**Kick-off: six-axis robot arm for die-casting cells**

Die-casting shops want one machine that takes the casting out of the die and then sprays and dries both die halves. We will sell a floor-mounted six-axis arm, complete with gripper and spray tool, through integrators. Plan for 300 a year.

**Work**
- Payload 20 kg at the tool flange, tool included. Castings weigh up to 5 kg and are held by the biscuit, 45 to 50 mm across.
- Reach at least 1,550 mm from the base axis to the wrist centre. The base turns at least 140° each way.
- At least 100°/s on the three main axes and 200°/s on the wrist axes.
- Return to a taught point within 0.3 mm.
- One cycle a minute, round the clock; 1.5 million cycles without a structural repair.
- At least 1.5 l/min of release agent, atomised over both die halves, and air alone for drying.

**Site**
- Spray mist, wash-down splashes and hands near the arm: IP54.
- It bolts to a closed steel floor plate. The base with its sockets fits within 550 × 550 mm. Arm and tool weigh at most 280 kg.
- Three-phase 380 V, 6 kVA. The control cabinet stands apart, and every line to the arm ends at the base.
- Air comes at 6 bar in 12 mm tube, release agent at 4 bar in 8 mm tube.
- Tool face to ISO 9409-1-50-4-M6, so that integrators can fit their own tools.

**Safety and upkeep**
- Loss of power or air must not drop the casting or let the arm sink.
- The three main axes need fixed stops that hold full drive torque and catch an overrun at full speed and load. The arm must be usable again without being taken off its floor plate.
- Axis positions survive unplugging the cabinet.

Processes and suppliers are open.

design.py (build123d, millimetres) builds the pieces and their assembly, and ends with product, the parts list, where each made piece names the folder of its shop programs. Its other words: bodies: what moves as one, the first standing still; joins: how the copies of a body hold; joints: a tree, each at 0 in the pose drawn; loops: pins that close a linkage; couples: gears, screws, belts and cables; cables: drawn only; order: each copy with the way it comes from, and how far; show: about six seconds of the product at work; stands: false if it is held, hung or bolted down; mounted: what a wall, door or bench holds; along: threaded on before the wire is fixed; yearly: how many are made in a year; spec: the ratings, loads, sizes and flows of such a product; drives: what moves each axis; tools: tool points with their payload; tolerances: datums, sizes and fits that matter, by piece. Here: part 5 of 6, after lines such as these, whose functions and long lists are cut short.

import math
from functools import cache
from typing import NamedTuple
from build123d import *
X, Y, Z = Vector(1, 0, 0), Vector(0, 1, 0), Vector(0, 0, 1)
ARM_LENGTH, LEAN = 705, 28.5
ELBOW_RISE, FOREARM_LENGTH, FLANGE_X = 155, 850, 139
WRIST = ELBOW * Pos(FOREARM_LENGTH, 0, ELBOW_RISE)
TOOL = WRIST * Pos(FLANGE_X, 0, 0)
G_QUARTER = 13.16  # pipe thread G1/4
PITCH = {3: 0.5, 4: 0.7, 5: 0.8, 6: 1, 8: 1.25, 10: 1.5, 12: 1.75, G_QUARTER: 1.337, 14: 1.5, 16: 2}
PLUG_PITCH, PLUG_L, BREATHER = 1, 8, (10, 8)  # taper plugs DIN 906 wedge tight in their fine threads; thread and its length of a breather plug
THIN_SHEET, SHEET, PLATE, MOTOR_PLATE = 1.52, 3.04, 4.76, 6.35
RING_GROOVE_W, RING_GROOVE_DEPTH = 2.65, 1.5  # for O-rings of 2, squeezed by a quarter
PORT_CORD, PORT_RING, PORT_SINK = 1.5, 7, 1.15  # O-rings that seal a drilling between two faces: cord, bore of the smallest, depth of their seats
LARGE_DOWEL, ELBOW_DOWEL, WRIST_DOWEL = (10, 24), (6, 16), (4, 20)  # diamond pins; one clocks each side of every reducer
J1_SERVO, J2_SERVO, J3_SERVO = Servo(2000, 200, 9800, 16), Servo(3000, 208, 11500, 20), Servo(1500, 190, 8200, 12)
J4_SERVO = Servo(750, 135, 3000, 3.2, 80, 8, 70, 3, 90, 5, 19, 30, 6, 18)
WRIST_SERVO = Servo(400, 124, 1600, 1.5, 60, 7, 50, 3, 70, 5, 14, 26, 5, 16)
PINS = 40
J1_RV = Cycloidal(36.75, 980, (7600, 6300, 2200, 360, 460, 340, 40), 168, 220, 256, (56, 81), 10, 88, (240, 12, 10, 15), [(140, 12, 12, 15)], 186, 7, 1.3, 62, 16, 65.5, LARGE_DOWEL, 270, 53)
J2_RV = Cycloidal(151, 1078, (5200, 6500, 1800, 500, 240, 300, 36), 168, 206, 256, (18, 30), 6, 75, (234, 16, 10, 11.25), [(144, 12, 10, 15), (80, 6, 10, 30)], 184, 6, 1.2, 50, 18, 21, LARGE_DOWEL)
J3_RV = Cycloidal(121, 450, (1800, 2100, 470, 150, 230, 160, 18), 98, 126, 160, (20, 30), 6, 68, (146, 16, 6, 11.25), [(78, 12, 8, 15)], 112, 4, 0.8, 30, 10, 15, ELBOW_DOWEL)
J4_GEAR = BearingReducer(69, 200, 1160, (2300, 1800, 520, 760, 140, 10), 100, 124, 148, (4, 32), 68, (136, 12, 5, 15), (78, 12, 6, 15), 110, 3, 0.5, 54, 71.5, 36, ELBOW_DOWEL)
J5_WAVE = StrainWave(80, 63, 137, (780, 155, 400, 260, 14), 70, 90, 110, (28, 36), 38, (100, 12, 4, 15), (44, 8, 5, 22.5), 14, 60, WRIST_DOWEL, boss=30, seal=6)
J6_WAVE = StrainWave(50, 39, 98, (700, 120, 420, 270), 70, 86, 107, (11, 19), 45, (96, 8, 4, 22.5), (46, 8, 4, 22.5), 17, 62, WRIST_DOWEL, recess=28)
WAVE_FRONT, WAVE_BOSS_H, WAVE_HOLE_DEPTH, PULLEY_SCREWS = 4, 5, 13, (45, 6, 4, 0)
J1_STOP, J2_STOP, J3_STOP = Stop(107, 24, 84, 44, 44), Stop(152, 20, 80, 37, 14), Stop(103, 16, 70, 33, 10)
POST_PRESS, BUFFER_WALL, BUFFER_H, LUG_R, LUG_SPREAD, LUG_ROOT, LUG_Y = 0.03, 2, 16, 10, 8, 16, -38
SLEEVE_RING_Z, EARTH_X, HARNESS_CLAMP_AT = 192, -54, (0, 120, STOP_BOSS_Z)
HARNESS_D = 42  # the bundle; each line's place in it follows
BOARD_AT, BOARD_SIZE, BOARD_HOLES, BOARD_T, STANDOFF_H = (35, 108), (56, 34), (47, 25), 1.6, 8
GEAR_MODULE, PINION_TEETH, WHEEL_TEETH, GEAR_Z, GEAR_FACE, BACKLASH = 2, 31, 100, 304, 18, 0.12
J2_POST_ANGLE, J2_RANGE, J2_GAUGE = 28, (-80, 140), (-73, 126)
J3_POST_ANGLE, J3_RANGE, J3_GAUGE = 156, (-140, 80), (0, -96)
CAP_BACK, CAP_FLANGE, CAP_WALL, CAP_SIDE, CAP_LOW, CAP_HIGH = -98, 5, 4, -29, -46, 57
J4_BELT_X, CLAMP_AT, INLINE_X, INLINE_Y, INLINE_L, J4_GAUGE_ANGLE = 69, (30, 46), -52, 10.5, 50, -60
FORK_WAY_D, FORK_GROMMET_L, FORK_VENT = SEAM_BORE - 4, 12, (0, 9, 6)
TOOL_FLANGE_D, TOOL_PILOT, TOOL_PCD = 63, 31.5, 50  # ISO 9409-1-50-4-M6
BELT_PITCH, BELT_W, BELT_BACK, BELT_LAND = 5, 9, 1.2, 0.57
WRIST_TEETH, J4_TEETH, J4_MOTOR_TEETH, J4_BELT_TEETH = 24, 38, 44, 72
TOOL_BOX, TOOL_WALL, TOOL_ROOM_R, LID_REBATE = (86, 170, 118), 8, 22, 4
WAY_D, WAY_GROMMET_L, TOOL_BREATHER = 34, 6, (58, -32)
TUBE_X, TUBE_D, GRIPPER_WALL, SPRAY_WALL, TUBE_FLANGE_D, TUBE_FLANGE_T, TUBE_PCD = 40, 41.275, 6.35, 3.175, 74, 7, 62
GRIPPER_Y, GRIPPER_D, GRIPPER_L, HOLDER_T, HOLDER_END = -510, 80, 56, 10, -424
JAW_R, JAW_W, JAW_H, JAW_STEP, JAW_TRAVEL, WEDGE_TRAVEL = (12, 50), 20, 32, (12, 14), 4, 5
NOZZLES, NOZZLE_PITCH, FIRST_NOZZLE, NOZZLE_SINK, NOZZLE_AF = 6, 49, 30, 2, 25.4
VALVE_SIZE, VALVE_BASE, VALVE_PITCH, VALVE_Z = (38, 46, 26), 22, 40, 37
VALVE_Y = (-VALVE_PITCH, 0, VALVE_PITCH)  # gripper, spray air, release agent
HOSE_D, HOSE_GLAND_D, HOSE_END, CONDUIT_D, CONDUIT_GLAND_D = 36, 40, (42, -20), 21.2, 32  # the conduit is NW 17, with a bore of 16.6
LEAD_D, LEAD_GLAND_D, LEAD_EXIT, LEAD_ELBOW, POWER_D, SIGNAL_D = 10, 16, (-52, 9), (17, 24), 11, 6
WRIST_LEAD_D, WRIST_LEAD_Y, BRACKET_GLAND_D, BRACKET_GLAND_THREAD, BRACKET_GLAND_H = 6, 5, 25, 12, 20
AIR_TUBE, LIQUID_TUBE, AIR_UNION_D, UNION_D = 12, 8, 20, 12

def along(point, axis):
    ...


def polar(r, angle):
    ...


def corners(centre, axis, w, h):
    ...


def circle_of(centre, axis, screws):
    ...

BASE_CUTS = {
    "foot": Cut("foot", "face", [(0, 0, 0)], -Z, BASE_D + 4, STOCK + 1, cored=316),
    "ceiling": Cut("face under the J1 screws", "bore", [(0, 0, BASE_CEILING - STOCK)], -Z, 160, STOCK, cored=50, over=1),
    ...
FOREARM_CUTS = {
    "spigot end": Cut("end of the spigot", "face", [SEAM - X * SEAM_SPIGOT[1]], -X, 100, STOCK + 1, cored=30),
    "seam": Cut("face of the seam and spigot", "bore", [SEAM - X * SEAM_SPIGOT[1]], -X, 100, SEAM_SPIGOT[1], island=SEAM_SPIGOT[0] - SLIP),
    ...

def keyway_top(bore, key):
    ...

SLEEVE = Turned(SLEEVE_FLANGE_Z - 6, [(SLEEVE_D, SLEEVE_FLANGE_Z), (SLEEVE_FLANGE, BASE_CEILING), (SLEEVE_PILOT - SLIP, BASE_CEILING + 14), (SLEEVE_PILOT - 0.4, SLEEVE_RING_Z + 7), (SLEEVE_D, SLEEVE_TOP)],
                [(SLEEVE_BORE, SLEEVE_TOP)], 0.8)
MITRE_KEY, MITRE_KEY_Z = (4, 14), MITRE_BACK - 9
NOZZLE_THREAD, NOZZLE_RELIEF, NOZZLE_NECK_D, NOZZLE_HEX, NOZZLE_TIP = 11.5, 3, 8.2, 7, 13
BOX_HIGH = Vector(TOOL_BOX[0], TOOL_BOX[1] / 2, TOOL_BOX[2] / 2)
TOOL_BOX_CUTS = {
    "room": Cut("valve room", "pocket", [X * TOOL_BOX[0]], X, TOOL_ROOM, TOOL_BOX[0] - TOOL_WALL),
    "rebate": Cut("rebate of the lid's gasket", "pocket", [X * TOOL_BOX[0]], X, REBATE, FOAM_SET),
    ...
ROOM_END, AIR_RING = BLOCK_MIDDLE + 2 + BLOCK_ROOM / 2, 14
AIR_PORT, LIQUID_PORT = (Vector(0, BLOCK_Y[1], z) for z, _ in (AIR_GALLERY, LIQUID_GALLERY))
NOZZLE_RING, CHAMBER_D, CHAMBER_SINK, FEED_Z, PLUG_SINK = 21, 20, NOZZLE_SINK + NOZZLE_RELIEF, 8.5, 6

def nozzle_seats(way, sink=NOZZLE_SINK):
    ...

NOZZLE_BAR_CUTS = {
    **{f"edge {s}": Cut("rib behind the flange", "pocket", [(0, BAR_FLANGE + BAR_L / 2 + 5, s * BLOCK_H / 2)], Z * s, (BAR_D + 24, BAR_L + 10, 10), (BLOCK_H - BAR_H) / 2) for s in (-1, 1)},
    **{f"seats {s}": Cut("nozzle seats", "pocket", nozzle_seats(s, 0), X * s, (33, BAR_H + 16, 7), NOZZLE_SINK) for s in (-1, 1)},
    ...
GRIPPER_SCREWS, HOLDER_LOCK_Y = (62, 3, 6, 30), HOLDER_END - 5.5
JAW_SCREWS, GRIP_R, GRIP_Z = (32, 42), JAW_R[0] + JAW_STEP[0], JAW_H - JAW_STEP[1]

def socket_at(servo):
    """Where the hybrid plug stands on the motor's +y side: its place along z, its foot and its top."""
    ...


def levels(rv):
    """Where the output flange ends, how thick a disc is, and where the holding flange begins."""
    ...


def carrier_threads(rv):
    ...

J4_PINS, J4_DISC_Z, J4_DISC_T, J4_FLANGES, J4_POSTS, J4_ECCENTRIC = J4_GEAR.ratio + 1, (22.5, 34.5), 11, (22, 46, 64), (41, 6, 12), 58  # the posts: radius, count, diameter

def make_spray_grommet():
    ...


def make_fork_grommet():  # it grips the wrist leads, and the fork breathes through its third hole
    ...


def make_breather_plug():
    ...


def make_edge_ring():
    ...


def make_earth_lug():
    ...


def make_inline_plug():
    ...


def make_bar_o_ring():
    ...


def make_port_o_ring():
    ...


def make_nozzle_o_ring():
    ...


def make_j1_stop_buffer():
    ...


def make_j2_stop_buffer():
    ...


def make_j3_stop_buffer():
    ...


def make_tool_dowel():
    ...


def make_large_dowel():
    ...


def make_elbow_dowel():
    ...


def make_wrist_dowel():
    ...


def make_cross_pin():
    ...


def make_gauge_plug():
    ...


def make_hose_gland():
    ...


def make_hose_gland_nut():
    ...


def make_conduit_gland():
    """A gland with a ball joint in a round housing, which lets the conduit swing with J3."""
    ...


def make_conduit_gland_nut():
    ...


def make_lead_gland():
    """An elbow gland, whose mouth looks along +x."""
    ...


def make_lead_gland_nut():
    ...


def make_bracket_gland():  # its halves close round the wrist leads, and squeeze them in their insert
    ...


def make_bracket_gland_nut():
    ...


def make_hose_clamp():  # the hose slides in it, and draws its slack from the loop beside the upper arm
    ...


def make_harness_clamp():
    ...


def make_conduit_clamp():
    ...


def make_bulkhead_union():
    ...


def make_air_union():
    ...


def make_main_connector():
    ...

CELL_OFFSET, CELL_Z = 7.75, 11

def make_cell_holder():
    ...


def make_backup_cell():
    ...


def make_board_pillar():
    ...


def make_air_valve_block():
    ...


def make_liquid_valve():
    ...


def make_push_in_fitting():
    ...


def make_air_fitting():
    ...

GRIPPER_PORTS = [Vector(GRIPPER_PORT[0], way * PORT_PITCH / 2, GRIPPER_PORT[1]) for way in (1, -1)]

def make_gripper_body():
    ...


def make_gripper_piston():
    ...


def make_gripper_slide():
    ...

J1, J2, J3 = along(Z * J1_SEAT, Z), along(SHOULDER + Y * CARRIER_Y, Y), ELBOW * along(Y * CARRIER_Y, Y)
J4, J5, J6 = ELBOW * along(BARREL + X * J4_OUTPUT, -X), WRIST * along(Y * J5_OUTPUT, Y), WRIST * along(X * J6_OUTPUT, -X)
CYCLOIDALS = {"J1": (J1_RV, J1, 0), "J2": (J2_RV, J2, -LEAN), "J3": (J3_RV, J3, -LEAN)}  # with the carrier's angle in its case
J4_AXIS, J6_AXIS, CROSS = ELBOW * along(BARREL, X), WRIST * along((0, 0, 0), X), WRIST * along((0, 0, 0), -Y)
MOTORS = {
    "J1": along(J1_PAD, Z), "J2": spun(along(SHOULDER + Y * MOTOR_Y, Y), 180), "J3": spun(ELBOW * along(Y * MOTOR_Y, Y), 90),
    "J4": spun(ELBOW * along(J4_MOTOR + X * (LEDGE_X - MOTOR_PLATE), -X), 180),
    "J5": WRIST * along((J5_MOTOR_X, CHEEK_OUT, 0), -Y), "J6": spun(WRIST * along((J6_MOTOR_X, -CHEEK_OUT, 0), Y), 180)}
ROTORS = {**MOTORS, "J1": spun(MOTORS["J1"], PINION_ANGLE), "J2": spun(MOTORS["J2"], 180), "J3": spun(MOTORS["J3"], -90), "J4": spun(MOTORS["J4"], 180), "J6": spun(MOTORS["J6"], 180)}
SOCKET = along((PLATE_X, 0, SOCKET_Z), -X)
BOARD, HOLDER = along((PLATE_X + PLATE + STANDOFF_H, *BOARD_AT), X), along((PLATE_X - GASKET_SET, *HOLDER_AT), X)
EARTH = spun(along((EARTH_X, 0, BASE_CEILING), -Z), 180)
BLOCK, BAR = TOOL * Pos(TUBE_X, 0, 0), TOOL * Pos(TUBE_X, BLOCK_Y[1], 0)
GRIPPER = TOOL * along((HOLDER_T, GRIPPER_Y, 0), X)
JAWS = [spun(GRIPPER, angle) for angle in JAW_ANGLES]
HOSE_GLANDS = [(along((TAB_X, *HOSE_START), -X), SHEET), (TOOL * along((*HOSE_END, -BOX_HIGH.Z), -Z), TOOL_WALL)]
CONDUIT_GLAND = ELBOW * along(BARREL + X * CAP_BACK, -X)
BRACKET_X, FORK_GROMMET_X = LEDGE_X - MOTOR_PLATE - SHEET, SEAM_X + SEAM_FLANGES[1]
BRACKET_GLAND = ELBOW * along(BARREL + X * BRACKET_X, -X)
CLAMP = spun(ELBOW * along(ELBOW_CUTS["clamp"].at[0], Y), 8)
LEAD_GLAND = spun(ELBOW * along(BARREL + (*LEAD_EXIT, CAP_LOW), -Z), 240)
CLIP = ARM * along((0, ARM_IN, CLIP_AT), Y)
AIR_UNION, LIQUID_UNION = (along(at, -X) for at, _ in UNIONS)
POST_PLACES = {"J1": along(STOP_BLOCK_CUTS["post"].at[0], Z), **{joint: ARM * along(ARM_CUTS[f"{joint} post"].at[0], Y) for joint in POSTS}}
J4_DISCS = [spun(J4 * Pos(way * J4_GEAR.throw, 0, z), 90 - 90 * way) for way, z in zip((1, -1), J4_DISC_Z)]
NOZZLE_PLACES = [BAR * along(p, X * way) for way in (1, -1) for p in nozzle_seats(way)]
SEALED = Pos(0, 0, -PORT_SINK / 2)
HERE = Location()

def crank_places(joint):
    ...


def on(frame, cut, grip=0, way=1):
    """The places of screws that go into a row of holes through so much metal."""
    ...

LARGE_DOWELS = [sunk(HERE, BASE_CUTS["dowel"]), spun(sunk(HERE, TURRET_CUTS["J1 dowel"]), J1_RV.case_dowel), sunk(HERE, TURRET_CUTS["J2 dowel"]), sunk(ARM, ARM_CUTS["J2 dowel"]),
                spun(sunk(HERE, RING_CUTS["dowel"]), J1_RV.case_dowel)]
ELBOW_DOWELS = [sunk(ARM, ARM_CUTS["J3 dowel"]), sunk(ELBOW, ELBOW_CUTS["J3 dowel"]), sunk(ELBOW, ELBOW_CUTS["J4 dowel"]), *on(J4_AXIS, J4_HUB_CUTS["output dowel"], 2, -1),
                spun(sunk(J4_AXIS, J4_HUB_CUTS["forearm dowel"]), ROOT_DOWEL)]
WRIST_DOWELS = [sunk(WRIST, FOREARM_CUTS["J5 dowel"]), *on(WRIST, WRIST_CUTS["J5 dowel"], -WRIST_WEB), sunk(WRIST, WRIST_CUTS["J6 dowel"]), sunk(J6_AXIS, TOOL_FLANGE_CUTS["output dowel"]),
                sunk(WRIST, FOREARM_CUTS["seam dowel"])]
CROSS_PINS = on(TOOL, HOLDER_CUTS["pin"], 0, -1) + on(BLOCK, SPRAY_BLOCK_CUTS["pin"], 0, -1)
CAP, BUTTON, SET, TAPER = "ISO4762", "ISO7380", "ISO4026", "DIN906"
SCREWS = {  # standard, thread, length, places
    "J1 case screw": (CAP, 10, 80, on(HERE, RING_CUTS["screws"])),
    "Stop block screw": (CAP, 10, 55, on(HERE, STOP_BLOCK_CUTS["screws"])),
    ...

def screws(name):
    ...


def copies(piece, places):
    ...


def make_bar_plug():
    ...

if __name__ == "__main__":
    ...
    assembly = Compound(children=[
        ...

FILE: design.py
        TOOL * along((TUBE_X, BOX_HIGH.Y - TOOL_WALL, 0), -Y) * make_spray_grommet(),  # Spray grommet-1
        WRIST * along(X * FORK_GROMMET_X, X) * make_fork_grommet(),  # Fork grommet-1
        *copies(make_breather_plug(), on(HERE, BASE_CUTS["drain"]) + on(TOOL, TOOL_BOX_CUTS["breather"])),  # Breather plug
        along(Z * SLEEVE.start, -Z) * make_edge_ring(),  # Edge ring-1
        along(HARNESS_CLAMP_AT, -Z) * make_harness_clamp(),  # Harness clamp-1
        EARTH * make_earth_lug(),  # Earth lug-1
        *copies(make_inline_plug(), [J4_AXIS * Pos(way * INLINE_Y, 0, INLINE_X) for way in (-1, 1)]),  # Inline plug
        POST_PLACES["J1"] * make_j1_stop_buffer(),  # J1 stop buffer-1
        POST_PLACES["J2"] * make_j2_stop_buffer(),  # J2 stop buffer-1
        POST_PLACES["J3"] * make_j3_stop_buffer(),  # J3 stop buffer-1
        *copies(make_large_dowel(), LARGE_DOWELS),  # Large dowel
        *copies(make_elbow_dowel(), ELBOW_DOWELS),  # Elbow dowel
        *copies(make_wrist_dowel(), WRIST_DOWELS),  # Wrist dowel
        *copies(make_cross_pin(), CROSS_PINS),  # Cross pin
        on(WRIST, FOREARM_CUTS["J5 gauge"])[0] * make_gauge_plug(),  # Gauge plug-1
        J6_AXIS * Pos(TOOL_PCD / 2, 0, FLANGE_X - 9) * make_tool_dowel(),  # Tool dowel-1
        SOCKET * make_main_connector(),  # Main connector-1
        HOLDER * make_cell_holder(),  # Cell holder-1
        *copies(make_backup_cell(), [HOLDER * along((0, way * CELL_OFFSET, CELL_Z), X) for way in (-1, 1)]),  # Backup cell
        *copies(make_board_pillar(), [BOARD * Pos(p) for p in corners(Z * -STANDOFF_H, Z, *BOARD_HOLES)]),  # Board pillar
        *copies(make_hose_gland(), [place for place, _ in HOSE_GLANDS]),  # Hose gland
        *copies(make_hose_gland_nut(), [place * Pos(0, 0, -wall - 6) for place, wall in HOSE_GLANDS]),  # Hose gland nut
        CONDUIT_GLAND * make_conduit_gland(),  # Conduit gland-1
        CONDUIT_GLAND * Pos(0, 0, -CAP_WALL - 6) * make_conduit_gland_nut(),  # Conduit gland nut-1
        LEAD_GLAND * make_lead_gland(),  # Lead gland-1
        LEAD_GLAND * Pos(0, 0, -CAP_WALL - 6) * make_lead_gland_nut(),  # Lead gland nut-1
        BRACKET_GLAND * make_bracket_gland(),  # Bracket gland-1
        BRACKET_GLAND * Pos(0, 0, -SHEET - 6) * make_bracket_gland_nut(),  # Bracket gland nut-1
        CLAMP * make_hose_clamp(),  # Hose clamp-1
        CLIP * make_conduit_clamp(),  # Conduit clamp-1
        LIQUID_UNION * make_bulkhead_union(),  # Bulkhead union-1
        AIR_UNION * make_air_union(),  # Air union-1
        TOOL * along((TOOL_WALL, VALVE_Y[0], VALVE_Z), X) * make_air_valve_block(),  # Air valve block-1
        TOOL * along((TOOL_WALL, VALVE_Y[2], VALVE_Z), X) * make_liquid_valve(),  # Liquid valve-1
        *copies(make_push_in_fitting(), [BLOCK * along((0, ROOM_END, LIQUID_PORT.Z), -Y)] + [GRIPPER * along(p, X) for p in GRIPPER_PORTS]),  # Push-in fitting
        BLOCK * along((0, ROOM_END, AIR_PORT.Z), -Y) * make_air_fitting(),  # Air fitting-1
        BLOCK * along(AIR_PORT, Y) * SEALED * make_bar_o_ring(),  # Bar O-ring-1
        *copies(make_port_o_ring(), [BLOCK * along(LIQUID_PORT, Y) * SEALED, on(HERE, BASE_CUTS["outlet seal"])[0] * SEALED]),  # Port O-ring
        *copies(make_nozzle_o_ring(), [place * SEALED for place in NOZZLE_PLACES]),  # Nozzle O-ring
        on(BAR, NOZZLE_BAR_CUTS["air plug"], -PLUG_SINK)[0] * make_bar_plug(),  # Bar plug-1
        GRIPPER * make_gripper_body(),  # Gripper body-1
        GRIPPER * make_gripper_piston(),  # Gripper piston-1
        *copies(make_gripper_slide(), JAWS),  # Gripper slide
        *screws("J1 case screw"),  # J1 case screw
        *screws("Stop block screw"),  # Stop block screw
        *screws("J1 carrier screw"),  # J1 carrier screw
        *screws("Centre gear screw"),  # Centre gear screw
        *screws("Sleeve screw"),  # Sleeve screw
        *screws("Jacking bolt"),  # Jacking bolt
        *screws("Earth screw"),  # Earth screw
        *screws("Base grease plug"),  # Base grease plug
        *screws("Connector plate screw"),  # Connector plate screw
        *screws("Connector screw"),  # Connector screw
        *screws("Board screw"),  # Board screw
        *screws("Holder screw"),  # Holder screw
        *screws("Hatch screw"),  # Hatch screw
        *screws("Pinion screw"),  # Pinion screw
        *screws("J1 motor screw"),  # J1 motor screw
        *screws("Tray screw with thread lock"),  # Tray screw with thread lock
        *screws("Turret grease plug"),  # Turret grease plug
        *screws("J2 case screw"),  # J2 case screw
        *screws("J2 carrier screw"),  # J2 carrier screw
        *screws("J2 input screw"),  # J2 input screw
        *screws("J2 motor screw"),  # J2 motor screw
        *screws("Post set screw"),  # Post set screw
        *screws("Panel screw"),  # Panel screw
        *screws("Tie bar screw"),  # Tie bar screw
        *screws("Carrier grease plug"),  # Carrier grease plug
        *screws("J3 case screw"),  # J3 case screw
        *screws("J3 carrier screw"),  # J3 carrier screw
        *screws("J3 input screw"),  # J3 input screw
        *screws("J3 motor screw"),  # J3 motor screw
        *screws("Elbow grease plug"),  # Elbow grease plug
        *screws("Barrel plug"),  # Barrel plug
        *screws("J4 case screw"),  # J4 case screw
        *screws("J4 output screw"),  # J4 output screw
        *screws("J4 pulley screw"),  # J4 pulley screw
        *screws("J4 motor screw"),  # J4 motor screw
        *screws("J4 plate screw"),  # J4 plate screw
        *screws("Bracket screw with thread lock"),  # Bracket screw with thread lock
        *screws("J4 set screw"),  # J4 set screw
        *screws("Rear cap screw"),  # Rear cap screw
        *screws("Forearm screw"),  # Forearm screw
        *screws("Seam screw"),  # Seam screw
        *screws("J5 case screw"),  # J5 case screw
        *screws("J5 output screw"),  # J5 output screw
        *screws("J5 motor screw"),  # J5 motor screw
        *screws("J6 motor screw"),  # J6 motor screw
        *screws("Wrist plate screw"),  # Wrist plate screw
        *screws("Pulley set screw"),  # Pulley set screw
        *screws("Mitre set screw"),  # Mitre set screw
        *screws("Bearing seat screw"),  # Bearing seat screw
        *screws("Wrist grease plug"),  # Wrist grease plug
        *screws("J6 case screw"),  # J6 case screw
        *screws("J6 output screw"),  # J6 output screw
        *screws("Cover screw"),  # Cover screw
        *screws("Tool screw"),  # Tool screw
        *screws("Valve screw"),  # Valve screw
        *screws("Tube screw"),  # Tube screw
        *screws("Lid screw"),  # Lid screw
        *screws("Block lid screw"),  # Block lid screw
        *screws("Block lock screw"),  # Block lock screw
        *screws("Bar screw"),  # Bar screw
        *screws("Liquid gallery plug"),  # Liquid gallery plug
        *screws("Holder lock screw"),  # Holder lock screw
        *screws("Gripper screw"),  # Gripper screw
        *screws("Jaw screw"),  # Jaw screw
    ])


# ---------------------------------------------------------------- the product

YELLOW, GREY, BLACK = "#f4bc3c paint", "#4c4c4f paint", "#38383b paint"
IRON, CAST_ALLOY, ALLOY = "ductile iron", "aluminium A356", "aluminium 6061-T6"


def made(material, finish, *names):
    return {name: {"folder": name.lower().replace(" ", "_"), "material": material, "finish": finish} for name in names}


def bought(what, material, finish, grams, threads=None, **more):
    return {"bought": what, "material": material, "finish": finish, "grams": round(grams, 1), **({"threads": threads} if threads else {}), **more}


def thread(d, start, end, male=False, pitch=None):
    return {"male": male, "d": d, "pitch": pitch or PITCH[d], "from": list(Vector(start)), "to": list(Vector(end))}


def screw_piece(name, standard, d, length):
    finish = YELLOW if name in PAINTED else "stainless steel" if name in BRIGHT else "blackened steel"
    if standard != TAPER:
        return {"bought": f"{standard} M{d}x{length}", "finish": finish}
    return bought(f"taper screw plug DIN 906 M{d} x {PLUG_PITCH}, taper 1:16, with hexagon socket", "stainless steel" if name in BRIGHT else "steel", finish, d * d * length / 205,
                  [thread(d, Z * 0, Z * -length, True, PLUG_PITCH)])


def servo_pieces(joint, servo):
    what = f"AC servo motor {servo.watts} W 3000 rpm {servo.watts / 314:.1f} N m, {servo.frame} frame, with 24 V brake {servo.brake} N m, absolute encoder and shaft seal"
    tip = [thread(6, Z * -servo.shaft_l, Z * (18 - servo.shaft_l))] * (servo.frame > 100)
    return {f"{joint} motor housing": bought(what, "aluminium", BLACK, 0.28 * servo.grams),
            f"{joint} motor stator": bought(what, "electrical steel", "copper", 0.4 * servo.grams),
            f"{joint} motor rotor": bought(what, "steel", "bright steel", 0.24 * servo.grams, tip),
            f"{joint} motor brake": bought(what, "steel", "blackened steel", 0.07 * servo.grams),
            f"{joint} motor encoder": bought(what, "plastic", "green plastic", 0.01 * servo.grams)}


def cycloidal_pieces(joint, rv):
    what = f"two-stage cycloidal reducer{', hollow' * bool(rv.bore)}, {rv.ratio} to 1, {rv.rated} N m, with angular contact main bearings"
    holes = [thread(d, p, p + Z * (levels(rv)[0] - 3)) for p, d in carrier_threads(rv)] + [thread(10, Z * 0, Z * 12, pitch=PLUG_PITCH)] * (not rv.bore)
    return {f"{joint} reducer case": bought(what, "alloy steel", "grey steel" if rv.bore else YELLOW, rv.grams[0]),
            f"{joint} reducer carrier": bought(what, "alloy steel", "grey steel", rv.grams[1], holes),
            f"{joint} cycloid disc": bought(what, "bearing steel", "bright steel", rv.grams[2]),
            f"{joint} reducer crankshaft": bought(what, "alloy steel", "blackened steel", rv.grams[3]),
            f"{joint} reducer input gear": bought(what, "alloy steel", "bright steel", rv.grams[4]),
            f"{joint} main bearing": bought(what, "bearing steel", "bright steel", rv.grams[5]),
            f"{joint} oil seal": bought(what, "rubber FKM", "black rubber", rv.grams[6]),
            **{f"Centre bearing {race} ring": bought(what, "bearing steel", "bright steel", grams) for race, grams in (("inner", 45), ("outer", 60)) if rv.bore},
            f"{joint} O-ring": {"bought": f"ORING {rv.body - 2 * RING_GROOVE_DEPTH:g}x2"}}


def output_threads(unit):
    return [thread(unit.output_screws[2], p, p + Z * WAVE_HOLE_DEPTH) for p in circle_of((0, 0, 0), Z, unit.output_screws)]


def j4_gear_pieces(gear):
    what = f"cycloidal bearing reducer, size 140, hollow shaft {gear.bore}, {gear.ratio} to 1, {gear.rated} N m, input to 3500 rpm, sealed, with roller bearings for a moment of {gear.moment} N m"
    end = [thread(4, p, p - Z * 11) for p in circle_of(Z * gear.shaft_end, Z, PULLEY_SCREWS)]
    return {"J4 reducer case": bought(what, "alloy steel", "grey steel", gear.grams[0]),
            "J4 reducer output": bought(what, "alloy steel", "bright steel", gear.grams[1], output_threads(gear)),
            "J4 cycloid disc": bought(what, "bearing steel", "bright steel", gear.grams[2]),
            "J4 reducer input shaft": bought(what, "alloy steel", "blackened steel", gear.grams[3], end),
            "J4 main bearing": bought(what, "bearing steel", "bright steel", gear.grams[4]),
            "J4 oil seal": bought(what, "rubber FKM", "black rubber", gear.grams[5])}


def wave_pieces(joint, unit, size, moment, finish="grey steel"):
    what = f"strain wave reducer, shaft unit {size}, {unit.ratio} to 1, {unit.rated} N m{', sealed at both ends' * bool(unit.seal)}, with crossed roller bearing for a moment of {moment} N m"
    return {f"{joint} reducer housing": bought(what, "alloy steel", finish, unit.grams[0]),
            f"{joint} crossed roller bearing": bought(what, "bearing steel", "bright steel", unit.grams[1]),
            f"{joint} reducer output": bought(what, "alloy steel", "bright steel", unit.grams[2], output_threads(unit)),
            f"{joint} wave generator": bought(what, "alloy steel", "blackened steel", unit.grams[3]),
            **({f"{joint} oil seal": bought(what, "rubber FKM", "black rubber", unit.grams[4])} if unit.seal else {})}


def set_screw_thread(shaft, key, z, end):
    return [thread(4, (keyway_top(shaft, key), 0, z), (end, 0, z))]


def gland_pieces(name, size, hose, kind, grams=None):
    return {name: bought(f"{kind} M{size} x 1.5 for conduit {hose}", "PA6", "black plastic", grams or size ** 2 / 70, [thread(size, Z * 0, Z * -15, True, 1.5)]),
            f"{name} nut": bought(f"gland lock nut M{size} x 1.5", "PA6", "black plastic", size / 9, [thread(size, Z * 0, Z * 6, pitch=1.5)])}


THIN_BEARING, GRIPPER_UNIT = "thin section bearing 80 x 100 x 10, radial, sealed, clearance C4, 15 kN", "three-jaw air gripper, cylinder bore 54, 6 bar, with jaw switches"
PAINTED = ("J1 case screw", "J2 case screw", "J2 carrier screw", "J3 case screw", "J3 carrier screw", "Forearm screw", "Cover screw", "Barrel plug")
BRIGHT = ("Liquid gallery plug", "Panel screw", "Lid screw", "Block lid screw", "Bar screw", "Tube screw", "Jacking bolt")
PIECES = {
    **made(IRON, GREY, "Base"),
    **made(IRON, YELLOW, "Waist ring", "Turret", "Upper arm"),
    **made(CAST_ALLOY, YELLOW, "Elbow housing", "Forearm tube", "Forearm", "Wrist body", "Fork cover"),  # all but the cover carry load, and are heat treated to T6
    **made(ALLOY, YELLOW, "J4 hub", "Nose cover"),
    **made(ALLOY, "aluminium", "J4 cable sleeve", "J4 hollow pulley", "Wrist bearing seat", "Centring ring", "Tool box", "Tube flange", "Gripper tube", "Spray tube", "Gripper holder", "Spray block"),
    **made("aluminium 5052-H32", "aluminium", "Name panel", "Tool box lid", "Spray block lid", "Cable bracket"),
    **made(ALLOY, "#7fcbdc anodised aluminium", "Nozzle bar"),
    **made("brass C360", "brass", "Nozzle"),
    **made("steel C45", "nickel", "J1 cable sleeve"),
    **made("steel C45", "bright steel", "Pinion end plate"),
    **made("case-hardening steel 16MnCr5", "bright steel", "J1 centre gear", "J1 pinion"),
    **made("alloy steel 42CrMo4", "bright steel", "Cross shaft"),
    **made("alloy steel 42CrMo4", "blackened steel", "J1 stop block", "J1 stop post", "J2 stop post", "J3 stop post"),
    **made("alloy steel 42CrMo4", "blackened steel", "Tool flange", "Gripper jaw"),
    **made("structural steel S355", GREY, "Hose tray"),
    **made("mild steel S235", GREY, "Connector plate", "Battery hatch"),
    **made("mild steel S235", "zinc steel", "J4 motor plate", "Wrist motor plate"),
    **made("mild steel S235", YELLOW, "Tie bar"),
    **made("rubber NBR", "black rubber", "Cover gasket", "Cap gasket", "Connector gasket", "Hatch gasket"),
    **made("foam", "black rubber", "Lid gasket"),
    **made(CAST_ALLOY, BLACK, "Rear cap"),
    **made("FR4", "green plastic", "Battery board"),
    **servo_pieces("J1", J1_SERVO), **servo_pieces("J2", J2_SERVO), **servo_pieces("J3", J3_SERVO), **servo_pieces("J4", J4_SERVO), **servo_pieces("Wrist", WRIST_SERVO),
    **cycloidal_pieces("J1", J1_RV), **cycloidal_pieces("J2", J2_RV), **cycloidal_pieces("J3", J3_RV),
    **j4_gear_pieces(J4_GEAR), **wave_pieces("J5", J5_WAVE, 25, 156), **wave_pieces("J6", J6_WAVE, 25, 156, YELLOW),
    **{f"{joint} belt": bought(f"timing belt HTD 5M, 9 wide, endless, {length} long", "rubber", "black rubber", 0.03 * length, flexible=True) for joint, length in (("J4", BELT_PITCH * J4_BELT_TEETH), ("J5", 370), ("J6", 500))},
    "Wrist pulley": bought("timing pulley HTD 5M, 24 teeth, 9 mm belt, bore 14, keyway, two flanges", "aluminium 6061", "aluminium", 42, set_screw_thread(14, 5, 4, 15)),
    "Driven pulley": bought("timing pulley HTD 5M, 24 teeth, 9 mm belt, bore 14, keyway, no flanges", "aluminium 6061", "aluminium", 40, set_screw_thread(14, 5, 4, 15)),
    "J4 motor pulley": bought(f"timing pulley HTD 5M, {J4_MOTOR_TEETH} teeth, 9 mm belt, bore 19, keyway", "aluminium 6061", "aluminium", 130, set_screw_thread(19, 6, 4, 17.5)),
    "Mitre gear": bought("bevel gear, module 2, 20 teeth, bore 12, keyway, case-hardened", "alloy steel", "blackened steel", 90, set_screw_thread(12, 4, MITRE_KEY_Z + 3, 13)),
    "Large motor key": bought("parallel key DIN 6885 A 6 x 6 x 28", "steel C45", "bright steel", 7.5),
    "J4 motor key": bought("parallel key DIN 6885 A 6 x 6 x 18", "steel C45", "bright steel", 4.7),
    "Pulley key": bought("parallel key DIN 6885 A 5 x 5 x 16", "steel C45", "bright steel", 2.9),
    "Mitre key": bought("parallel key DIN 6885 A 4 x 4 x 14", "steel C45", "bright steel", 1.6),
    "Mitre shim": bought("shim ring 12 x 18 x 1, steel, DIN 988", "steel", "bright steel", 1.1),
    "Thin bearing inner ring": bought(THIN_BEARING, "bearing steel", "bright steel", 60),
    "Thin bearing outer ring": bought(THIN_BEARING, "bearing steel", "bright steel", 90),
    "Shaft bearing inner ring": {"bought": "BEARING 6002"},
    "Shaft bearing outer ring": {"bought": "BEARING 6002"},
    "Circlip": bought("internal circlip DIN 472 32 x 1.2", "spring steel", "blackened steel", 2.5, flexible=True),
    "Cross shaft seal": bought("rotary shaft seal 15 x 32 x 7, FKM", "rubber FKM", "black rubber", 7),
    "Nose seal": bought("rotary shaft seal 60 x 75 x 8, FKM", "rubber FKM", "black rubber", 20),
    "Sleeve seal": bought("rotary shaft seal 50 x 72 x 8, FKM", "rubber FKM", "black rubber", 28),
    "Motor O-ring": {"bought": "ORING 107x2"},
    "Sleeve O-ring": {"bought": "ORING 59x2"},
    "Harness grommet": bought("slit multi-hole sealing grommet 48 x 14 with flange, IP54, NBR", "rubber NBR", "black rubber", 22),
    **{name: bought(f"slit multi-hole sealing grommet {d} x {length} with flange, IP54, NBR", "rubber NBR", "black rubber", length + 2)
       for name, d, length in (("Hose grommet", HOSE_GLAND_D - 5, 8), ("Fork grommet", FORK_WAY_D, FORK_GROMMET_L), *[(f"{way} grommet", WAY_D, WAY_GROMMET_L) for way in ("Gripper", "Holder", "Spray")])},
    "Breather plug": bought("drain and breather plug M10 x 1 with sintered filter, sealing ring and hexagon socket, IP66", "stainless steel", "stainless steel", 9,
                            [thread(BREATHER[0], Z * 0, Z * -BREATHER[1], True, PLUG_PITCH)]),
    "Edge ring": bought("cable protection ring for tube 50, NBR", "rubber NBR", "black rubber", 4),
    "Earth lug": bought("tubular cable lug for 4 mm2, hole 6.4, uninsulated", "copper, tinned", "tin", 2),
    "Inline plug": bought("keyed hybrid cable coupling M17, plug and socket, 630 V 14 A, with signal contacts", "PA6", "black plastic", 40),
    **{name: {"bought": f"ORING {bore}x{PORT_CORD}"} for name, bore in (("Bar O-ring", AIR_RING), ("Port O-ring", PORT_RING), ("Nozzle O-ring", NOZZLE_RING))},
    **{f"{joint} stop buffer": bought(f"polyurethane buffer sleeve {stop.d} x {stop.d + 2 * BUFFER_WALL} x {BUFFER_H}, 90 Shore A", "TPU", "black rubber", stop.d / 7)
       for joint, stop in (("J1", J1_STOP), ("J2", J2_STOP), ("J3", J3_STOP))},
    **{name: bought(f"diamond locating pin {d} x {length}, steel, hardened and ground, shank p6", "bearing steel", "bright steel", d * d * length / 230)
       for name, (d, length) in (("Large dowel", LARGE_DOWEL), ("Elbow dowel", ELBOW_DOWEL), ("Wrist dowel", WRIST_DOWEL))},
    "Cross pin": bought("slotted spring pin ISO 8752 8 x 50, heavy duty, stainless", "stainless steel", "stainless steel", 12),
    "Gauge plug": bought("sealing plug for a hole of 6, NBR", "rubber NBR", "black rubber", 0.5),
    "Tool dowel": {"bought": "ISO2338 6x16"},
    "Main connector": bought("heavy-duty connector, size 24B bulkhead housing with two latches and gasket, IP65; six modules: 9 x 40 A and 12 x 10 A 830 V, 12 x 10 A 250 V, 50 x 4 A 50 V; earth contact",
                             "aluminium", "grey paint", 380),
    "Cell holder": bought("battery holder for two AA cells, with leads and keyed plugs", "PP", "black plastic", 12),
    "Backup cell": bought("lithium thionyl chloride primary cell ER14505 3.6 V 2.4 Ah", "steel", "blue plastic", 18),
    "Board pillar": bought("hexagon standoff M3 x 8, male and female", "brass", "brass", 1.5, [thread(3, Z * 0, Z * -3, True), thread(3, Z * STANDOFF_H, Z * 2)]),
    **gland_pieces("Hose gland", HOSE_GLAND_D, HOSE_D, "swivel conduit gland"), **gland_pieces("Conduit gland", CONDUIT_GLAND_D, CONDUIT_D, "ball-jointed conduit gland", 40),
    **gland_pieces("Lead gland", LEAD_GLAND_D, LEAD_D, "elbow conduit gland"),
    "Bracket gland": bought(f"split cable gland M{BRACKET_GLAND_D} x 1.5 with strain relief, insert for two leads of {WRIST_LEAD_D}", "PA6", "black plastic", 16,
                            [thread(BRACKET_GLAND_D, Z * 0, Z * -BRACKET_GLAND_THREAD, True, 1.5)]),
    "Bracket gland nut": bought(f"split gland lock nut M{BRACKET_GLAND_D} x 1.5", "PA6", "black plastic", 3, [thread(BRACKET_GLAND_D, Z * 0, Z * 6, pitch=1.5)]),
    **{name: bought(f"split {kind} {d} on an M8 stud", "PA6", "black plastic", d / 2, [thread(8, Z * 0, Z * -9, True)])
       for name, kind, d in (("Hose clamp", "sliding guide for conduit", HOSE_D), ("Conduit clamp", "conduit clamp", CONDUIT_D), ("Harness clamp", "cushioned cable clamp", HARNESS_D))},
    "Bulkhead union": bought("push-in bulkhead union M12 x 1 for tube 8, with sealing ring", "brass", "nickel", 20, [thread(UNION_D, Z * 0, Z * -16, True, PLUG_PITCH)]),
    "Air union": bought("push-in bulkhead union M20 x 1 for tube 12, with sealing ring", "brass", "nickel", 55, [thread(AIR_UNION_D, Z * 0, Z * -16, True, PLUG_PITCH)]),
    "Air valve block": bought("pilot-operated solenoid valve block 24 V 2.5 W, 8 bar, IP65, push-in ports: inlet 12, a bistable 5/2 station behind a check valve, and a 2/2 station of 1500 Nl/min with outlet 12",
                              "aluminium", "black plastic", 260),
    "Liquid valve": bought("solenoid valve 2/2 for water, closed at rest, 24 V 2.5 W, 8 bar, IP65, orifice 3, with push-in ports and check valve", "stainless steel", "black plastic", 150),
    "Push-in fitting": bought("push-in fitting M6 for tube 6, round body with hexagon socket and sealing ring", "brass", "nickel", 6, [thread(6, Z * 0, Z * -5, True)]),
    "Air fitting": bought("push-in pneumatic fitting G1/4, 12 mm tube, straight, 10 bar, round body with hexagon socket", "brass", "nickel", 40, [thread(G_QUARTER, Z * 0, Z * -7, True)]),
    "Bar plug": bought("taper screw plug DIN 906 M14 x 1.5", "brass", "nickel", 10, [thread(14, Z * 0, Z * -10, True)]),
    "Gripper body": bought(GRIPPER_UNIT, "aluminium", "aluminium", 560, [thread(6, p, p + Z * 14) for p in circle_of((0, 0, 0), Z, GRIPPER_SCREWS)] + [thread(6, p, p - X * 7) for p in GRIPPER_PORTS]),
    "Gripper piston": bought(GRIPPER_UNIT, "steel", "bright steel", 200),
    "Gripper slide": bought(GRIPPER_UNIT, "steel", "blackened steel", 65, [thread(5, (r + 1, 0, GRIPPER_L + 1), (r + 1, 0, GRIPPER_L - 8)) for r in JAW_SCREWS]),
    **{name: screw_piece(name, *size) for name, (*size, _) in SCREWS.items()},
}
PIECES["Nozzle"]["threads"] = [thread(10, Z * -NOZZLE_RELIEF, Z * -NOZZLE_THREAD, True)]
PIECES["Nozzle bar"]["threads"] = [thread(10, p, p - X * (2 * p.X)) for p in nozzle_seats(1, CHAMBER_SINK)]


def one(*pieces):
    """Copy names: a screw's name stands for all its copies, another name without a number for the first."""
    return [copy for name in pieces for copy in (some(name, *range(1, len(SCREWS[name][3]) + 1)) if name in SCREWS else [name if name[-1].isdigit() else f"{name}-1"])]


def some(piece, *numbers):
    return [f"{piece}-{k}" for k in numbers]


def motor(joint, parts=("housing", "stator", "brake", "encoder")):
    name, number = {"J5": ("Wrist", 1), "J6": ("Wrist", 2)}.get(joint, (joint, 1))
    return [f"{name} motor {part}-{number}" for part in parts]


def rotor(joint):
    return motor(joint, ["rotor"])


def case(joint):
    return one(f"{joint} reducer case", f"{joint} oil seal") + some(f"{joint} main bearing", 1, 2)


def cycloidal(joint):
    return case(joint) + one(f"{joint} reducer carrier") + some(f"{joint} cycloid disc", 1, 2) + some(f"{joint} reducer crankshaft", 1, 2)


J4_CASE = case("J4") + one("J4 oil seal-2")


def wave(joint):
    return one(f"{joint} reducer housing", f"{joint} crossed roller bearing", f"{joint} reducer output", f"{joint} wave generator")


BODIES = {
    "base": [],
    "turret": one("Turret", "J1 O-ring", "J1 case screw", "Waist ring", "Sleeve seal", "Thin bearing outer ring", "J1 motor screw", "Motor O-ring-1", "Motor O-ring-2", "Hose tray", "Tray screw with thread lock", "Hose gland", "Hose gland nut",
                  "Turret grease plug", "J2 O-ring", "J2 case screw", "J2 motor screw", "Harness grommet", "Large dowel-2", "Large dowel-3", "Large dowel-5", "Hose grommet")
    + case("J1") + case("J2") + motor("J1") + motor("J2"),
    "upper arm": one("Upper arm", "J2 reducer carrier", "J3 reducer carrier", "J2 carrier screw", "J3 carrier screw", "Name panel", "Panel screw", "Conduit clamp",
                     "J2 stop post", "J2 stop buffer", "J3 stop post", "J3 stop buffer", "Post set screw", "Large dowel-4", "Elbow dowel-1", "Carrier grease plug", "Tie bar", "Tie bar screw"),
    "elbow": one("Elbow housing", "J3 O-ring", "J3 case screw", "J3 motor screw", "Motor O-ring-3", "Elbow dowel-2", "Elbow dowel-3", "Barrel plug", "Elbow grease plug", "J4 case screw", "J4 motor plate",
                 "J4 motor screw", "J4 plate screw", "J4 belt", "Inline plug-1", "Inline plug-2", "Cap gasket", "Rear cap", "Rear cap screw", "Conduit gland", "Conduit gland nut", "Lead gland", "Lead gland nut", "Hose clamp",
                 "Cable bracket", "Bracket screw with thread lock", "Bracket gland", "Bracket gland nut")
    + case("J3") + J4_CASE + motor("J3") + motor("J4"),
    "forearm": one("Forearm", "Forearm tube", "Seam screw", "J4 reducer output", "J4 hub", "J4 cable sleeve", "J4 output screw", "Forearm screw", "J5 reducer housing", "J5 crossed roller bearing", "J5 oil seal", "J5 case screw", "J5 motor screw", "J6 motor screw",
                   "Wrist plate screw", "J5 belt", "J6 belt", "Cover screw", "Thin bearing outer ring-2", "Elbow dowel-4", "Elbow dowel-5", "Wrist dowel-1", "Wrist dowel-5", "Gauge plug", "Fork grommet")
    + [c for name in ("Wrist motor plate", "Cover gasket", "Fork cover") for c in some(name, 1, 2)] + motor("J5") + motor("J6"),
    "wrist": one("Wrist body", "J5 reducer output", "J5 output screw", "Wrist bearing seat", "Bearing seat screw", "Thin bearing inner ring-2", "Circlip", "Cross shaft seal", "J6 reducer housing", "J6 crossed roller bearing",
                 "Nose cover", "Nose seal", "J6 case screw", "Wrist dowel-2", "Wrist dowel-3", "Wrist grease plug") + some("Shaft bearing outer ring", 1, 2),

    "tool": one("Tool flange", "J6 reducer output", "J6 output screw", "Tool dowel", "Centring ring", "Tool box", "Tool screw", "Tool box lid", "Lid screw", "Air valve block", "Liquid valve", "Valve screw", "Hose gland-2", "Hose gland nut-2", "Tube screw", "Gripper tube",
                "Spray tube", "Gripper holder", "Holder lock screw", "Gripper body", "Gripper screw", "Spray block", "Block lock screw", "Spray block lid", "Block lid screw", "Nozzle bar", "Bar screw", "Bar O-ring", "Bar plug",
                "Wrist dowel-4", "Port O-ring-1", "Air fitting", "Liquid gallery plug", "Lid gasket", "Gripper grommet", "Holder grommet", "Spray grommet", "Breather plug-2")
    + some("Tube flange", 1, 2) + some("Cross pin", 1, 2) + some("Push-in fitting", 1, 2, 3) + [c for name in ("Nozzle", "Nozzle O-ring") for c in some(name, *range(1, 2 * NOZZLES + 1))],
    "J1 input": one("J1 reducer input gear", "J1 centre gear", "Centre gear screw", "Thin bearing inner ring", "Centre bearing inner ring"),
    "J1 rotor": rotor("J1") + one("Large motor key", "J1 pinion", "Pinion end plate", "Pinion screw"),
    "J2 rotor": rotor("J2") + one("Large motor key-2", "J2 reducer input gear", "J2 input screw"),
    "J3 rotor": rotor("J3") + one("Large motor key-3", "J3 reducer input gear", "J3 input screw"),
    "J4 input": one("J4 reducer input shaft", "J4 hollow pulley", "J4 pulley screw"),
    "J4 rotor": rotor("J4") + one("J4 motor key", "J4 motor pulley", "J4 set screw"),
    "J5 rotor": rotor("J5") + one("Wrist pulley-1", "Pulley key-1", "Pulley set screw-1"),
    "J5 input": one("J5 wave generator", "Driven pulley-1", "Pulley key-2", "Pulley set screw-2"),
    "J6 rotor": rotor("J6") + one("Wrist pulley-2", "Pulley key-3", "Pulley set screw-3"),
    "cross shaft": one("Cross shaft", "Driven pulley-2", "Pulley key-4", "Pulley set screw-4", "Mitre gear", "Mitre key", "Mitre shim", "Mitre set screw-1") + some("Shaft bearing inner ring", 1, 2),
    "J6 input": one("J6 wave generator", "Mitre gear-2", "Mitre key-2", "Mitre shim-2", "Mitre set screw-2"),
    **{f"{joint} crank {k}": some(f"{joint} reducer crankshaft", k) for joint in CYCLOIDALS for k in (1, 2)},
    **{f"{joint} disc {k}": some(f"{joint} cycloid disc", k) for joint in (*CYCLOIDALS, "J4") for k in (1, 2)},
    "piston": one("Gripper piston"),
    **{f"jaw {k}": some("Gripper slide", k) + some("Gripper jaw", k) + some("Jaw screw", 2 * k - 1, 2 * k) for k in (1, 2, 3)},
}


def at(place, *point):
    return [round(v, 4) for v in (place * Pos(*(point or (0, 0, 0)))).position]


def way_of(place, direction):
    return [round(v, 6) for v in (place * Pos(direction)).position - place.position]


def hinge(name, fixed, place, axis, limits=None, moves=None, z=0):
    return {"name": name, "type": "hinge", "on": fixed, "moves": moves or name, "at": at(place, 0, 0, z), "axis": list(axis), **({"range": list(limits)} if limits else {})}


def unit(follows, drive, ratio, *between):
    """A ratio inside a bought reducer, whose gears are drawn at their pitch circles."""
    return {"follows": follows, "drive": drive, "ratio": ratio, "between": one(*between), "unit": True}


JOINTS = [
    hinge("J1", "base", J1, Z, (-165, 165), "turret", 40),
    hinge("J2", "turret", J2, Y, [end + LEAN for end in J2_RANGE], "upper arm", 20),
    hinge("J3", "upper arm", J3, Y, [end - LEAN for end in J3_RANGE], "elbow", 20),
    hinge("J4", "elbow", J4, X, (-180, 180), "forearm", 10),
    hinge("J5", "forearm", WRIST, Y, (-120, 120), "wrist"),
    hinge("J6", "wrist", J6, X, (-360, 360), "tool", 10),  # the arm's own ranges; as on any arm with a hose, the cell's soft limits keep J4 to J6 within the hose's slack
    hinge("J1 input", "turret", J1, Z, z=80), hinge("J1 rotor", "turret", MOTORS["J1"], Z), hinge("J2 rotor", "turret", MOTORS["J2"], Y), hinge("J3 rotor", "elbow", MOTORS["J3"], Y),
    hinge("J4 input", "elbow", J4, X, z=60), hinge("J4 rotor", "elbow", MOTORS["J4"], X), hinge("J5 input", "forearm", J5, Y, z=36), hinge("J5 rotor", "forearm", MOTORS["J5"], Y),
    hinge("J6 input", "wrist", J6, X, z=43), hinge("cross shaft", "wrist", CROSS, Y, z=50), hinge("J6 rotor", "forearm", MOTORS["J6"], Y),
    *[hinge(f"J4 disc {k}", "J4 input", place, X, z=J4_DISC_T / 2) for k, place in enumerate(J4_DISCS, 1)],
    {"name": "grip", "type": "slide", "on": "tool", "moves": "piston", "at": at(GRIPPER, 0, 0, 14), "axis": list(X), "range": [-WEDGE_TRAVEL, WEDGE_TRAVEL]},
    *[{"name": f"jaw {k}", "type": "slide", "on": "tool", "moves": f"jaw {k}", "at": at(jaw, 28, 0, 45), "axis": way_of(jaw, X), "range": [-JAW_TRAVEL, JAW_TRAVEL]} for k, jaw in enumerate(JAWS, 1)],
]
COUPLES = [
    unit("J1 input", "J1", -J1_RV.ratio, "J1 reducer input gear", "J1 reducer crankshaft"),
    {"follows": "J1 rotor", "drive": "J1 input", "ratio": -WHEEL_TEETH / PINION_TEETH, "between": one("J1 pinion", "J1 centre gear")},
    unit("J2 rotor", "J2", J2_RV.ratio, "J2 reducer input gear", "J2 reducer crankshaft"),
    unit("J3 rotor", "J3", -J3_RV.ratio, "J3 reducer input gear", "J3 reducer crankshaft"),
    unit("J4 input", "J4", -J4_GEAR.ratio, "J4 reducer input shaft", "J4 reducer output"),
    *[unit(f"J4 disc {k}", "J4", J4_PINS, f"J4 cycloid disc-{k}", "J4 reducer output") for k in (1, 2)],
    *[unit(f"{joint} input", joint, -wave_unit.ratio, f"{joint} wave generator", f"{joint} reducer output") for joint, wave_unit in (("J5", J5_WAVE), ("J6", J6_WAVE))],
    {"follows": "J4 rotor", "drive": "J4 input", "between": one("J4 motor pulley", "J4 hollow pulley"), "belt": "J4 belt-1"},
    {"follows": "J5 rotor", "drive": "J5 input", "between": one("Wrist pulley-1", "Driven pulley-1"), "belt": "J5 belt-1"},
    {"follows": "cross shaft", "drive": "J6 input", "ratio": 1, "between": some("Mitre gear", 1, 2)},
    {"follows": "J6 rotor", "drive": "cross shaft", "between": one("Wrist pulley-2", "Driven pulley-2"), "belt": "J6 belt-1"},  # it also turns with J5, as its drive says
]
for joint, holder, axis, sense in (("J1", "base", Z, 1), ("J2", "upper arm", Y, -1), ("J3", "upper arm", Y, 1)):
    rv, cranks = CYCLOIDALS[joint][0], crank_places(joint)
    first, disc, second = levels(rv)
    for k, way in ((1, 1), (2, -1)):
        JOINTS += [hinge(f"{joint} crank {k}", holder, cranks[k - 1], axis, z=second + 6),
                   hinge(f"{joint} disc {k}", f"{joint} crank 1", cranks[0] * Pos(way * rv.throw, 0, 0), axis, z=first + (k - 0.5) * disc)]
        COUPLES += [unit(f"{joint} crank {k}", joint, sense * PINS, f"{joint} reducer crankshaft-{k}", f"{joint} reducer input gear"),
                    unit(f"{joint} disc {k}", joint, -sense * PINS, f"{joint} cycloid disc-{k}", f"{joint} reducer case")]


def put(way, travel, *pieces):
    return {"put": [c for piece in pieces for c in (piece if isinstance(piece, list) else [piece] if piece[0] == "@" else one(piece))], "from": list(way), "travel": travel}


def first(*pieces):
    return {"put": put(Z, 0, *pieces)["put"]}


def wound(piece):
    """An endless belt is hung on the motor's free pulley and goes in with the motor, sliding onto the driven pulley from its open side.
    The motor is then drawn back in the slots of its plate by a spring balance, and screwed down."""
    return {"put": one(piece), "in_place": "wound"}


def group(name, *steps):
    return {"group": name, "steps": list(steps)}


def screw_in(name, *numbers):
    """Screws go in along their own axis."""
    _, _, length, places = SCREWS[name]
    return put(way_of(places[(numbers or (1,))[0] - 1], Z), length + 40, some(name, *numbers) if numbers else name)


def keyed(place, key, hub, way, set_screw=None):
    return [put(way_of(place, X), 12, key), put(way, 70, hub)] + ([screw_in(*set_screw)] if set_screw else [])


def large_motor(joint, number, axis, hub, *fastening):
    return [group(f"{joint} motor", first(motor(joint) + rotor(joint)), put(-axis, 60, f"Motor O-ring-{number}"), *keyed(ROTORS[joint], f"Large motor key-{number}", hub, -axis), *fastening),
            put(axis, 110, f"@{joint} motor"), screw_in(f"{joint} motor screw")]


def wrist_motor(joint, number, axis):
    k = 2 * number - 1
    return [group(f"{joint} motor", first(motor(joint) + rotor(joint)), put(axis, 40, f"Wrist motor plate-{number}"), screw_in(f"{joint} motor screw"),
                  *keyed(ROTORS[joint], f"Pulley key-{k}", f"Wrist pulley-{number}", axis, ("Pulley set screw", k)), wound(f"{joint} belt")),
            put(axis, 150, f"@{joint} motor"), screw_in("Wrist plate screw", *range(4 * number - 3, 4 * number + 1))]


def stop_post(joint, axis):
    return [put(axis, 110, f"{joint} stop post"), put(axis, 60, f"{joint} stop buffer")]


def nozzles(way, *numbers):
    return [put(X * way, 20, some("Nozzle O-ring", *numbers)), put(X * way, 30, some("Nozzle", *numbers))]


def bearing(name, number):
    return [f"{name} bearing inner ring-{number}", f"{name} bearing outer ring-{number}"]


ORDER = [
    group("waist", first("Turret"), put(-Z, 100, "Sleeve seal"), put(-Z, 30, "Large dowel-2"),
          group("centre gear", first("J1 reducer input gear"), put(Z, 30, "J1 centre gear"), screw_in("Centre gear screw"), put(Z, 30, bearing("Thin", 1))),
          group("J1 reducer", first(cycloidal("J1") + bearing("Centre", 1)), put(Z, 20, "J1 O-ring"), put(Z, 60, "@centre gear")),
          put(-Z, 160, "@J1 reducer"), group("waist ring", first("Waist ring"), put(Z, 30, "Large dowel-5")), put(-Z, 110, "@waist ring"), screw_in("J1 case screw"),
          group("J1 stop", first("J1 stop block"), *stop_post("J1", Z)),
          group("foot", first("Base"), put(Y, 110, "@J1 stop"), screw_in("Stop block screw"), put(Z, 30, "Large dowel-1"), put(Z, 20, "Port O-ring-2"), screw_in("Base grease plug"), screw_in("Jacking bolt"),
                put(-Z, 30, "Harness clamp"), put(-X, 30, "Bulkhead union", "Air union", "Breather plug-1")),
          put(-Z, 60, "@foot"), screw_in("J1 carrier screw"),
          group("sleeve", first("J1 cable sleeve"), put(Z, 180, "Sleeve O-ring"), put(-Z, 20, "Edge ring")), put(-Z, 380, "@sleeve"), screw_in("Sleeve screw"),
          put(Z, 30, "Harness grommet"), put(-Z, 30, "Earth lug"), screw_in("Earth screw")),
    first("@waist"),
    *large_motor("J1", 1, Z, "J1 pinion", put(-Z, 20, "Pinion end plate"), screw_in("Pinion screw")),
    screw_in("Turret grease plug", 1, 2), screw_in("Turret grease plug", 3, 4), put(-Y, 40, "Large dowel-3"),
    group("tray", first("Hose tray"), put(-X, 40, "Hose gland"), put(X, 30, "Hose gland nut"), put(X, 20, "Hose grommet")),
    {"put": ["@tray"], "path": [[0, -10, 0], [0, 0, 420]]}, screw_in("Tray screw with thread lock", 1, 2), screw_in("Tray screw with thread lock", 3, 4),
    group("J2 reducer", first(cycloidal("J2")), put(Y, 60, "J2 O-ring")), put(-Y, 90, "@J2 reducer"), screw_in("J2 case screw"),
    group("upper arm", first("Upper arm"), *stop_post("J2", Y), *stop_post("J3", Y), screw_in("Post set screw"), put(Y, 40, "Large dowel-4", "Elbow dowel-1")),
    put(-Y, 80, "@upper arm"), screw_in("J2 carrier screw"),
    *large_motor("J2", 2, Y, "J2 reducer input gear", screw_in("J2 input screw")),
    group("elbow", first("Elbow housing"), put(-Y, 40, "Elbow dowel-2"), put(X, 30, "Elbow dowel-3"), screw_in("Elbow grease plug"), screw_in("Barrel plug"), put(Y, 30, "Hose clamp"),
          group("J3 reducer", first(cycloidal("J3")), put(Y, 60, "J3 O-ring")), put(-Y, 120, "@J3 reducer"), screw_in("J3 case screw"),
          *large_motor("J3", 3, Y, "J3 reducer input gear", screw_in("J3 input screw")),
          group("J4 reducer", first(J4_CASE, "J4 reducer output", "J4 reducer input shaft", some("J4 cycloid disc", 1, 2)), put(-X, 30, "J4 hollow pulley"), screw_in("J4 pulley screw")), put(X, 90, "@J4 reducer"), screw_in("J4 case screw"),
          group("J4 motor", first(motor("J4") + rotor("J4")), put(X, 50, "J4 motor plate"), screw_in("J4 motor screw"), *keyed(ROTORS["J4"], "J4 motor key", "J4 motor pulley", X, ("J4 set screw",)), wound("J4 belt")),
          put(-X, 130, "@J4 motor"), screw_in("J4 plate screw"),
          group("J4 hub", first("J4 hub"), put(-X, 40, "Elbow dowel-4"), put(X, 30, "Elbow dowel-5")), put(X, 60, "@J4 hub"), screw_in("J4 output screw"), put(X, 130, "J4 cable sleeve")),
    put(Y, 120, "@elbow"), screw_in("J3 carrier screw"), screw_in("Carrier grease plug"),
    group("wrist body", first("Wrist body"), put(X, 30, "Wrist dowel-3"), screw_in("Wrist grease plug", 1), screw_in("Wrist grease plug", 2), put(Y, 30, "Wrist dowel-2")),
    group("forearm", first("Forearm"), put(-X, 30, "Wrist dowel-5"), put(-X, 30, "Forearm tube"), put(-X, 380, "Seam screw"), {"put": one("Fork grommet"), "path": [[130, 0, 0], [0, -110, 0]]},
          put(Y, 30, "Wrist dowel-1"), put(-Y, 20, "Gauge plug"), put(X, 180, "@wrist body"), put(Y, 70, wave("J5"), "J5 oil seal"), screw_in("J5 case screw"), put(-Y, 140, "J5 output screw"),
          group("J6 reducer", first(wave("J6")), put(-X, 30, "Mitre shim-2"), *keyed(J6_AXIS, "Mitre key-2", "Mitre gear-2", -X, ("Mitre set screw", 2))), put(X, 90, "@J6 reducer"),
          put(X, 40, "Nose cover"), screw_in("J6 case screw"), put(X, 20, "Nose seal"),
          group("flange", first("Tool flange"), put(-X, 30, "Wrist dowel-4"), put(X, 30, "Tool dowel")), put(X, 30, "@flange"), screw_in("J6 output screw"),
          group("cross drive", first("Wrist bearing seat"), put(Y, 50, bearing("Thin", 2)),
                group("cross shaft", first("Cross shaft"), put(Y, 50, bearing("Shaft", 1)), put(-Y, 60, bearing("Shaft", 2))), put(-Y, 80, "@cross shaft"),
                put(-Y, 50, "Circlip"), put(-Y, 50, "Cross shaft seal"), put(Y, 30, "Mitre shim"),
                *keyed(CROSS, "Mitre key", "Mitre gear", Y, ("Mitre set screw", 1)), *keyed(CROSS, "Pulley key-4", "Driven pulley-2", -Y, ("Pulley set screw", 4))),
          put(-Y, 90, "@cross drive"), screw_in("Bearing seat screw"),
          *keyed(J5, "Pulley key-2", "Driven pulley-1", Y, ("Pulley set screw", 2)),
          *wrist_motor("J5", 1, Y), *wrist_motor("J6", 2, -Y),
          put(Y, 50, "Cover gasket-1"), put(Y, 50, "Fork cover-1"), screw_in("Cover screw", *range(1, 10)),
          put(-Y, 50, "Cover gasket-2"), put(-Y, 50, "Fork cover-2"), screw_in("Cover screw", *range(10, 19))),
    put(X, 60, "@forearm"), *[{"put": some("Forearm screw", k), "path": [[40, 0, 0], [0, *polar(80, 45 * k - 45)]]} for k in range(1, 9)],
    group("cable bracket", first("Cable bracket"), put(-X, 30, "Bracket gland"), put(X, 30, "Bracket gland nut")), put(-X, 160, "@cable bracket"), screw_in("Bracket screw with thread lock"),
    group("rear cap", first("Rear cap"), put(-X, 30, "Conduit gland"), put(X, 100, "Conduit gland nut"), put(-Z, 30, "Lead gland"), {"put": one("Lead gland nut"), "path": [[0, 0, 20], [60, 0, 0]]}),
    put(-X, 100, some("Inline plug", 1, 2)), put(-X, 100, "Cap gasket"), put(-X, 100, "@rear cap"), screw_in("Rear cap screw"),
    group("connector plate", first("Connector plate"), put(-X, 40, "Main connector"), screw_in("Connector screw"),
          put(X, 20, some("Board pillar", 1, 2, 3, 4)), put(X, 20, "Battery board"), screw_in("Board screw")),
    put(-X, 20, "Connector gasket"), put(-X, 60, "@connector plate"), screw_in("Connector plate screw"),
    group("battery hatch", first("Battery hatch"), put(X, 30, "Cell holder"), screw_in("Holder screw"), put(X, 30, some("Backup cell", 1, 2))),
    put(-X, 40, "Hatch gasket"), put(-X, 60, "@battery hatch"), screw_in("Hatch screw"),
    put(-Y, 30, "Name panel"), screw_in("Panel screw"), put(-Y, 30, "Tie bar"), screw_in("Tie bar screw"), put(Y, 20, "Conduit clamp"),
    group("tool box", first("Tool box"), put(-X, 20, "Centring ring", "Breather plug-2"), {"put": one("Gripper grommet"), "path": [[0, 12, 0], [90, 0, 0]]},
          {"put": one("Spray grommet"), "path": [[0, -12, 0], [90, 0, 0]]}, put(X, 90, "Air valve block", "Liquid valve"), screw_in("Valve screw")),
    put(X, 30, "@tool box"), put(X, 110, "Tool screw"), put(-Z, 40, "Hose gland-2"), {"put": one("Hose gland nut-2"), "path": [[0, 0, 12], [90, 0, 0]]},
    group("gripper tube", first("Tube flange-1"), put(-Y, 30, "Gripper tube")), put(-Y, 30, "@gripper tube"), screw_in("Tube screw", 1, 2, 3, 4),
    group("spray tube", first("Tube flange-2"), put(Y, 30, "Spray tube")), put(Y, 30, "@spray tube"), screw_in("Tube screw", 5, 6, 7, 8),
    group("gripper unit", first("Gripper body", "Gripper piston", some("Gripper slide", 1, 2, 3)), put(Y, 20, some("Push-in fitting", 2, 3))),
    group("gripper", first("Gripper holder"), put(-Y, 20, "Holder grommet"), put(X, 70, "@gripper unit"), screw_in("Gripper screw"), put(X, 30, some("Gripper jaw", 1, 2, 3)), screw_in("Jaw screw")),
    put(-Y, 50, "@gripper"), put(X, 60, "Cross pin-1"), screw_in("Holder lock screw"),
    group("sprayer", first("Spray block"), {"put": one("Push-in fitting", "Air fitting"), "path": [[0, -12, 0], [50, 0, 0]]}, put(Y, 20, "Bar O-ring", "Port O-ring-1"), put(Y, 30, "Nozzle bar"), screw_in("Bar screw"),
          put(Y, 30, "Bar plug"), screw_in("Liquid gallery plug"), *nozzles(1, *range(1, NOZZLES + 1)), *nozzles(-1, *range(NOZZLES + 1, 2 * NOZZLES + 1))),
    put(Y, 60, "@sprayer"), put(X, 60, "Cross pin-2"), screw_in("Block lock screw"), put(X, 20, "Spray block lid"), screw_in("Block lid screw"),
    put(X, 20, "Lid gasket"), put(X, 20, "Tool box lid"), screw_in("Lid screw"),
]


def run(d, *legs, finish="#1e1e20 rubber"):
    """A cable through legs (body, frame, points); at each point it heads from the point before to the point after."""
    path = [(body, Vector(at(frame, *p))) for body, frame, points in legs for p in points]
    steps = [Vector(), *((b - a).normalized() for (_, a), (_, b) in zip(path, path[1:])), Vector()]
    return {"d": d, "finish": finish, "through": [[body, list(p), list((before + after).normalized())] for (body, p), before, after in zip(path, steps, steps[1:])]}


def plug(joint, servo, *approach):
    """The last points of a motor's cable, inward to its plug, measured from the plug's top."""
    z, _, top = socket_at(servo)
    return MOTORS[joint], [(a, top + b, z + c) for a, b, c in approach]
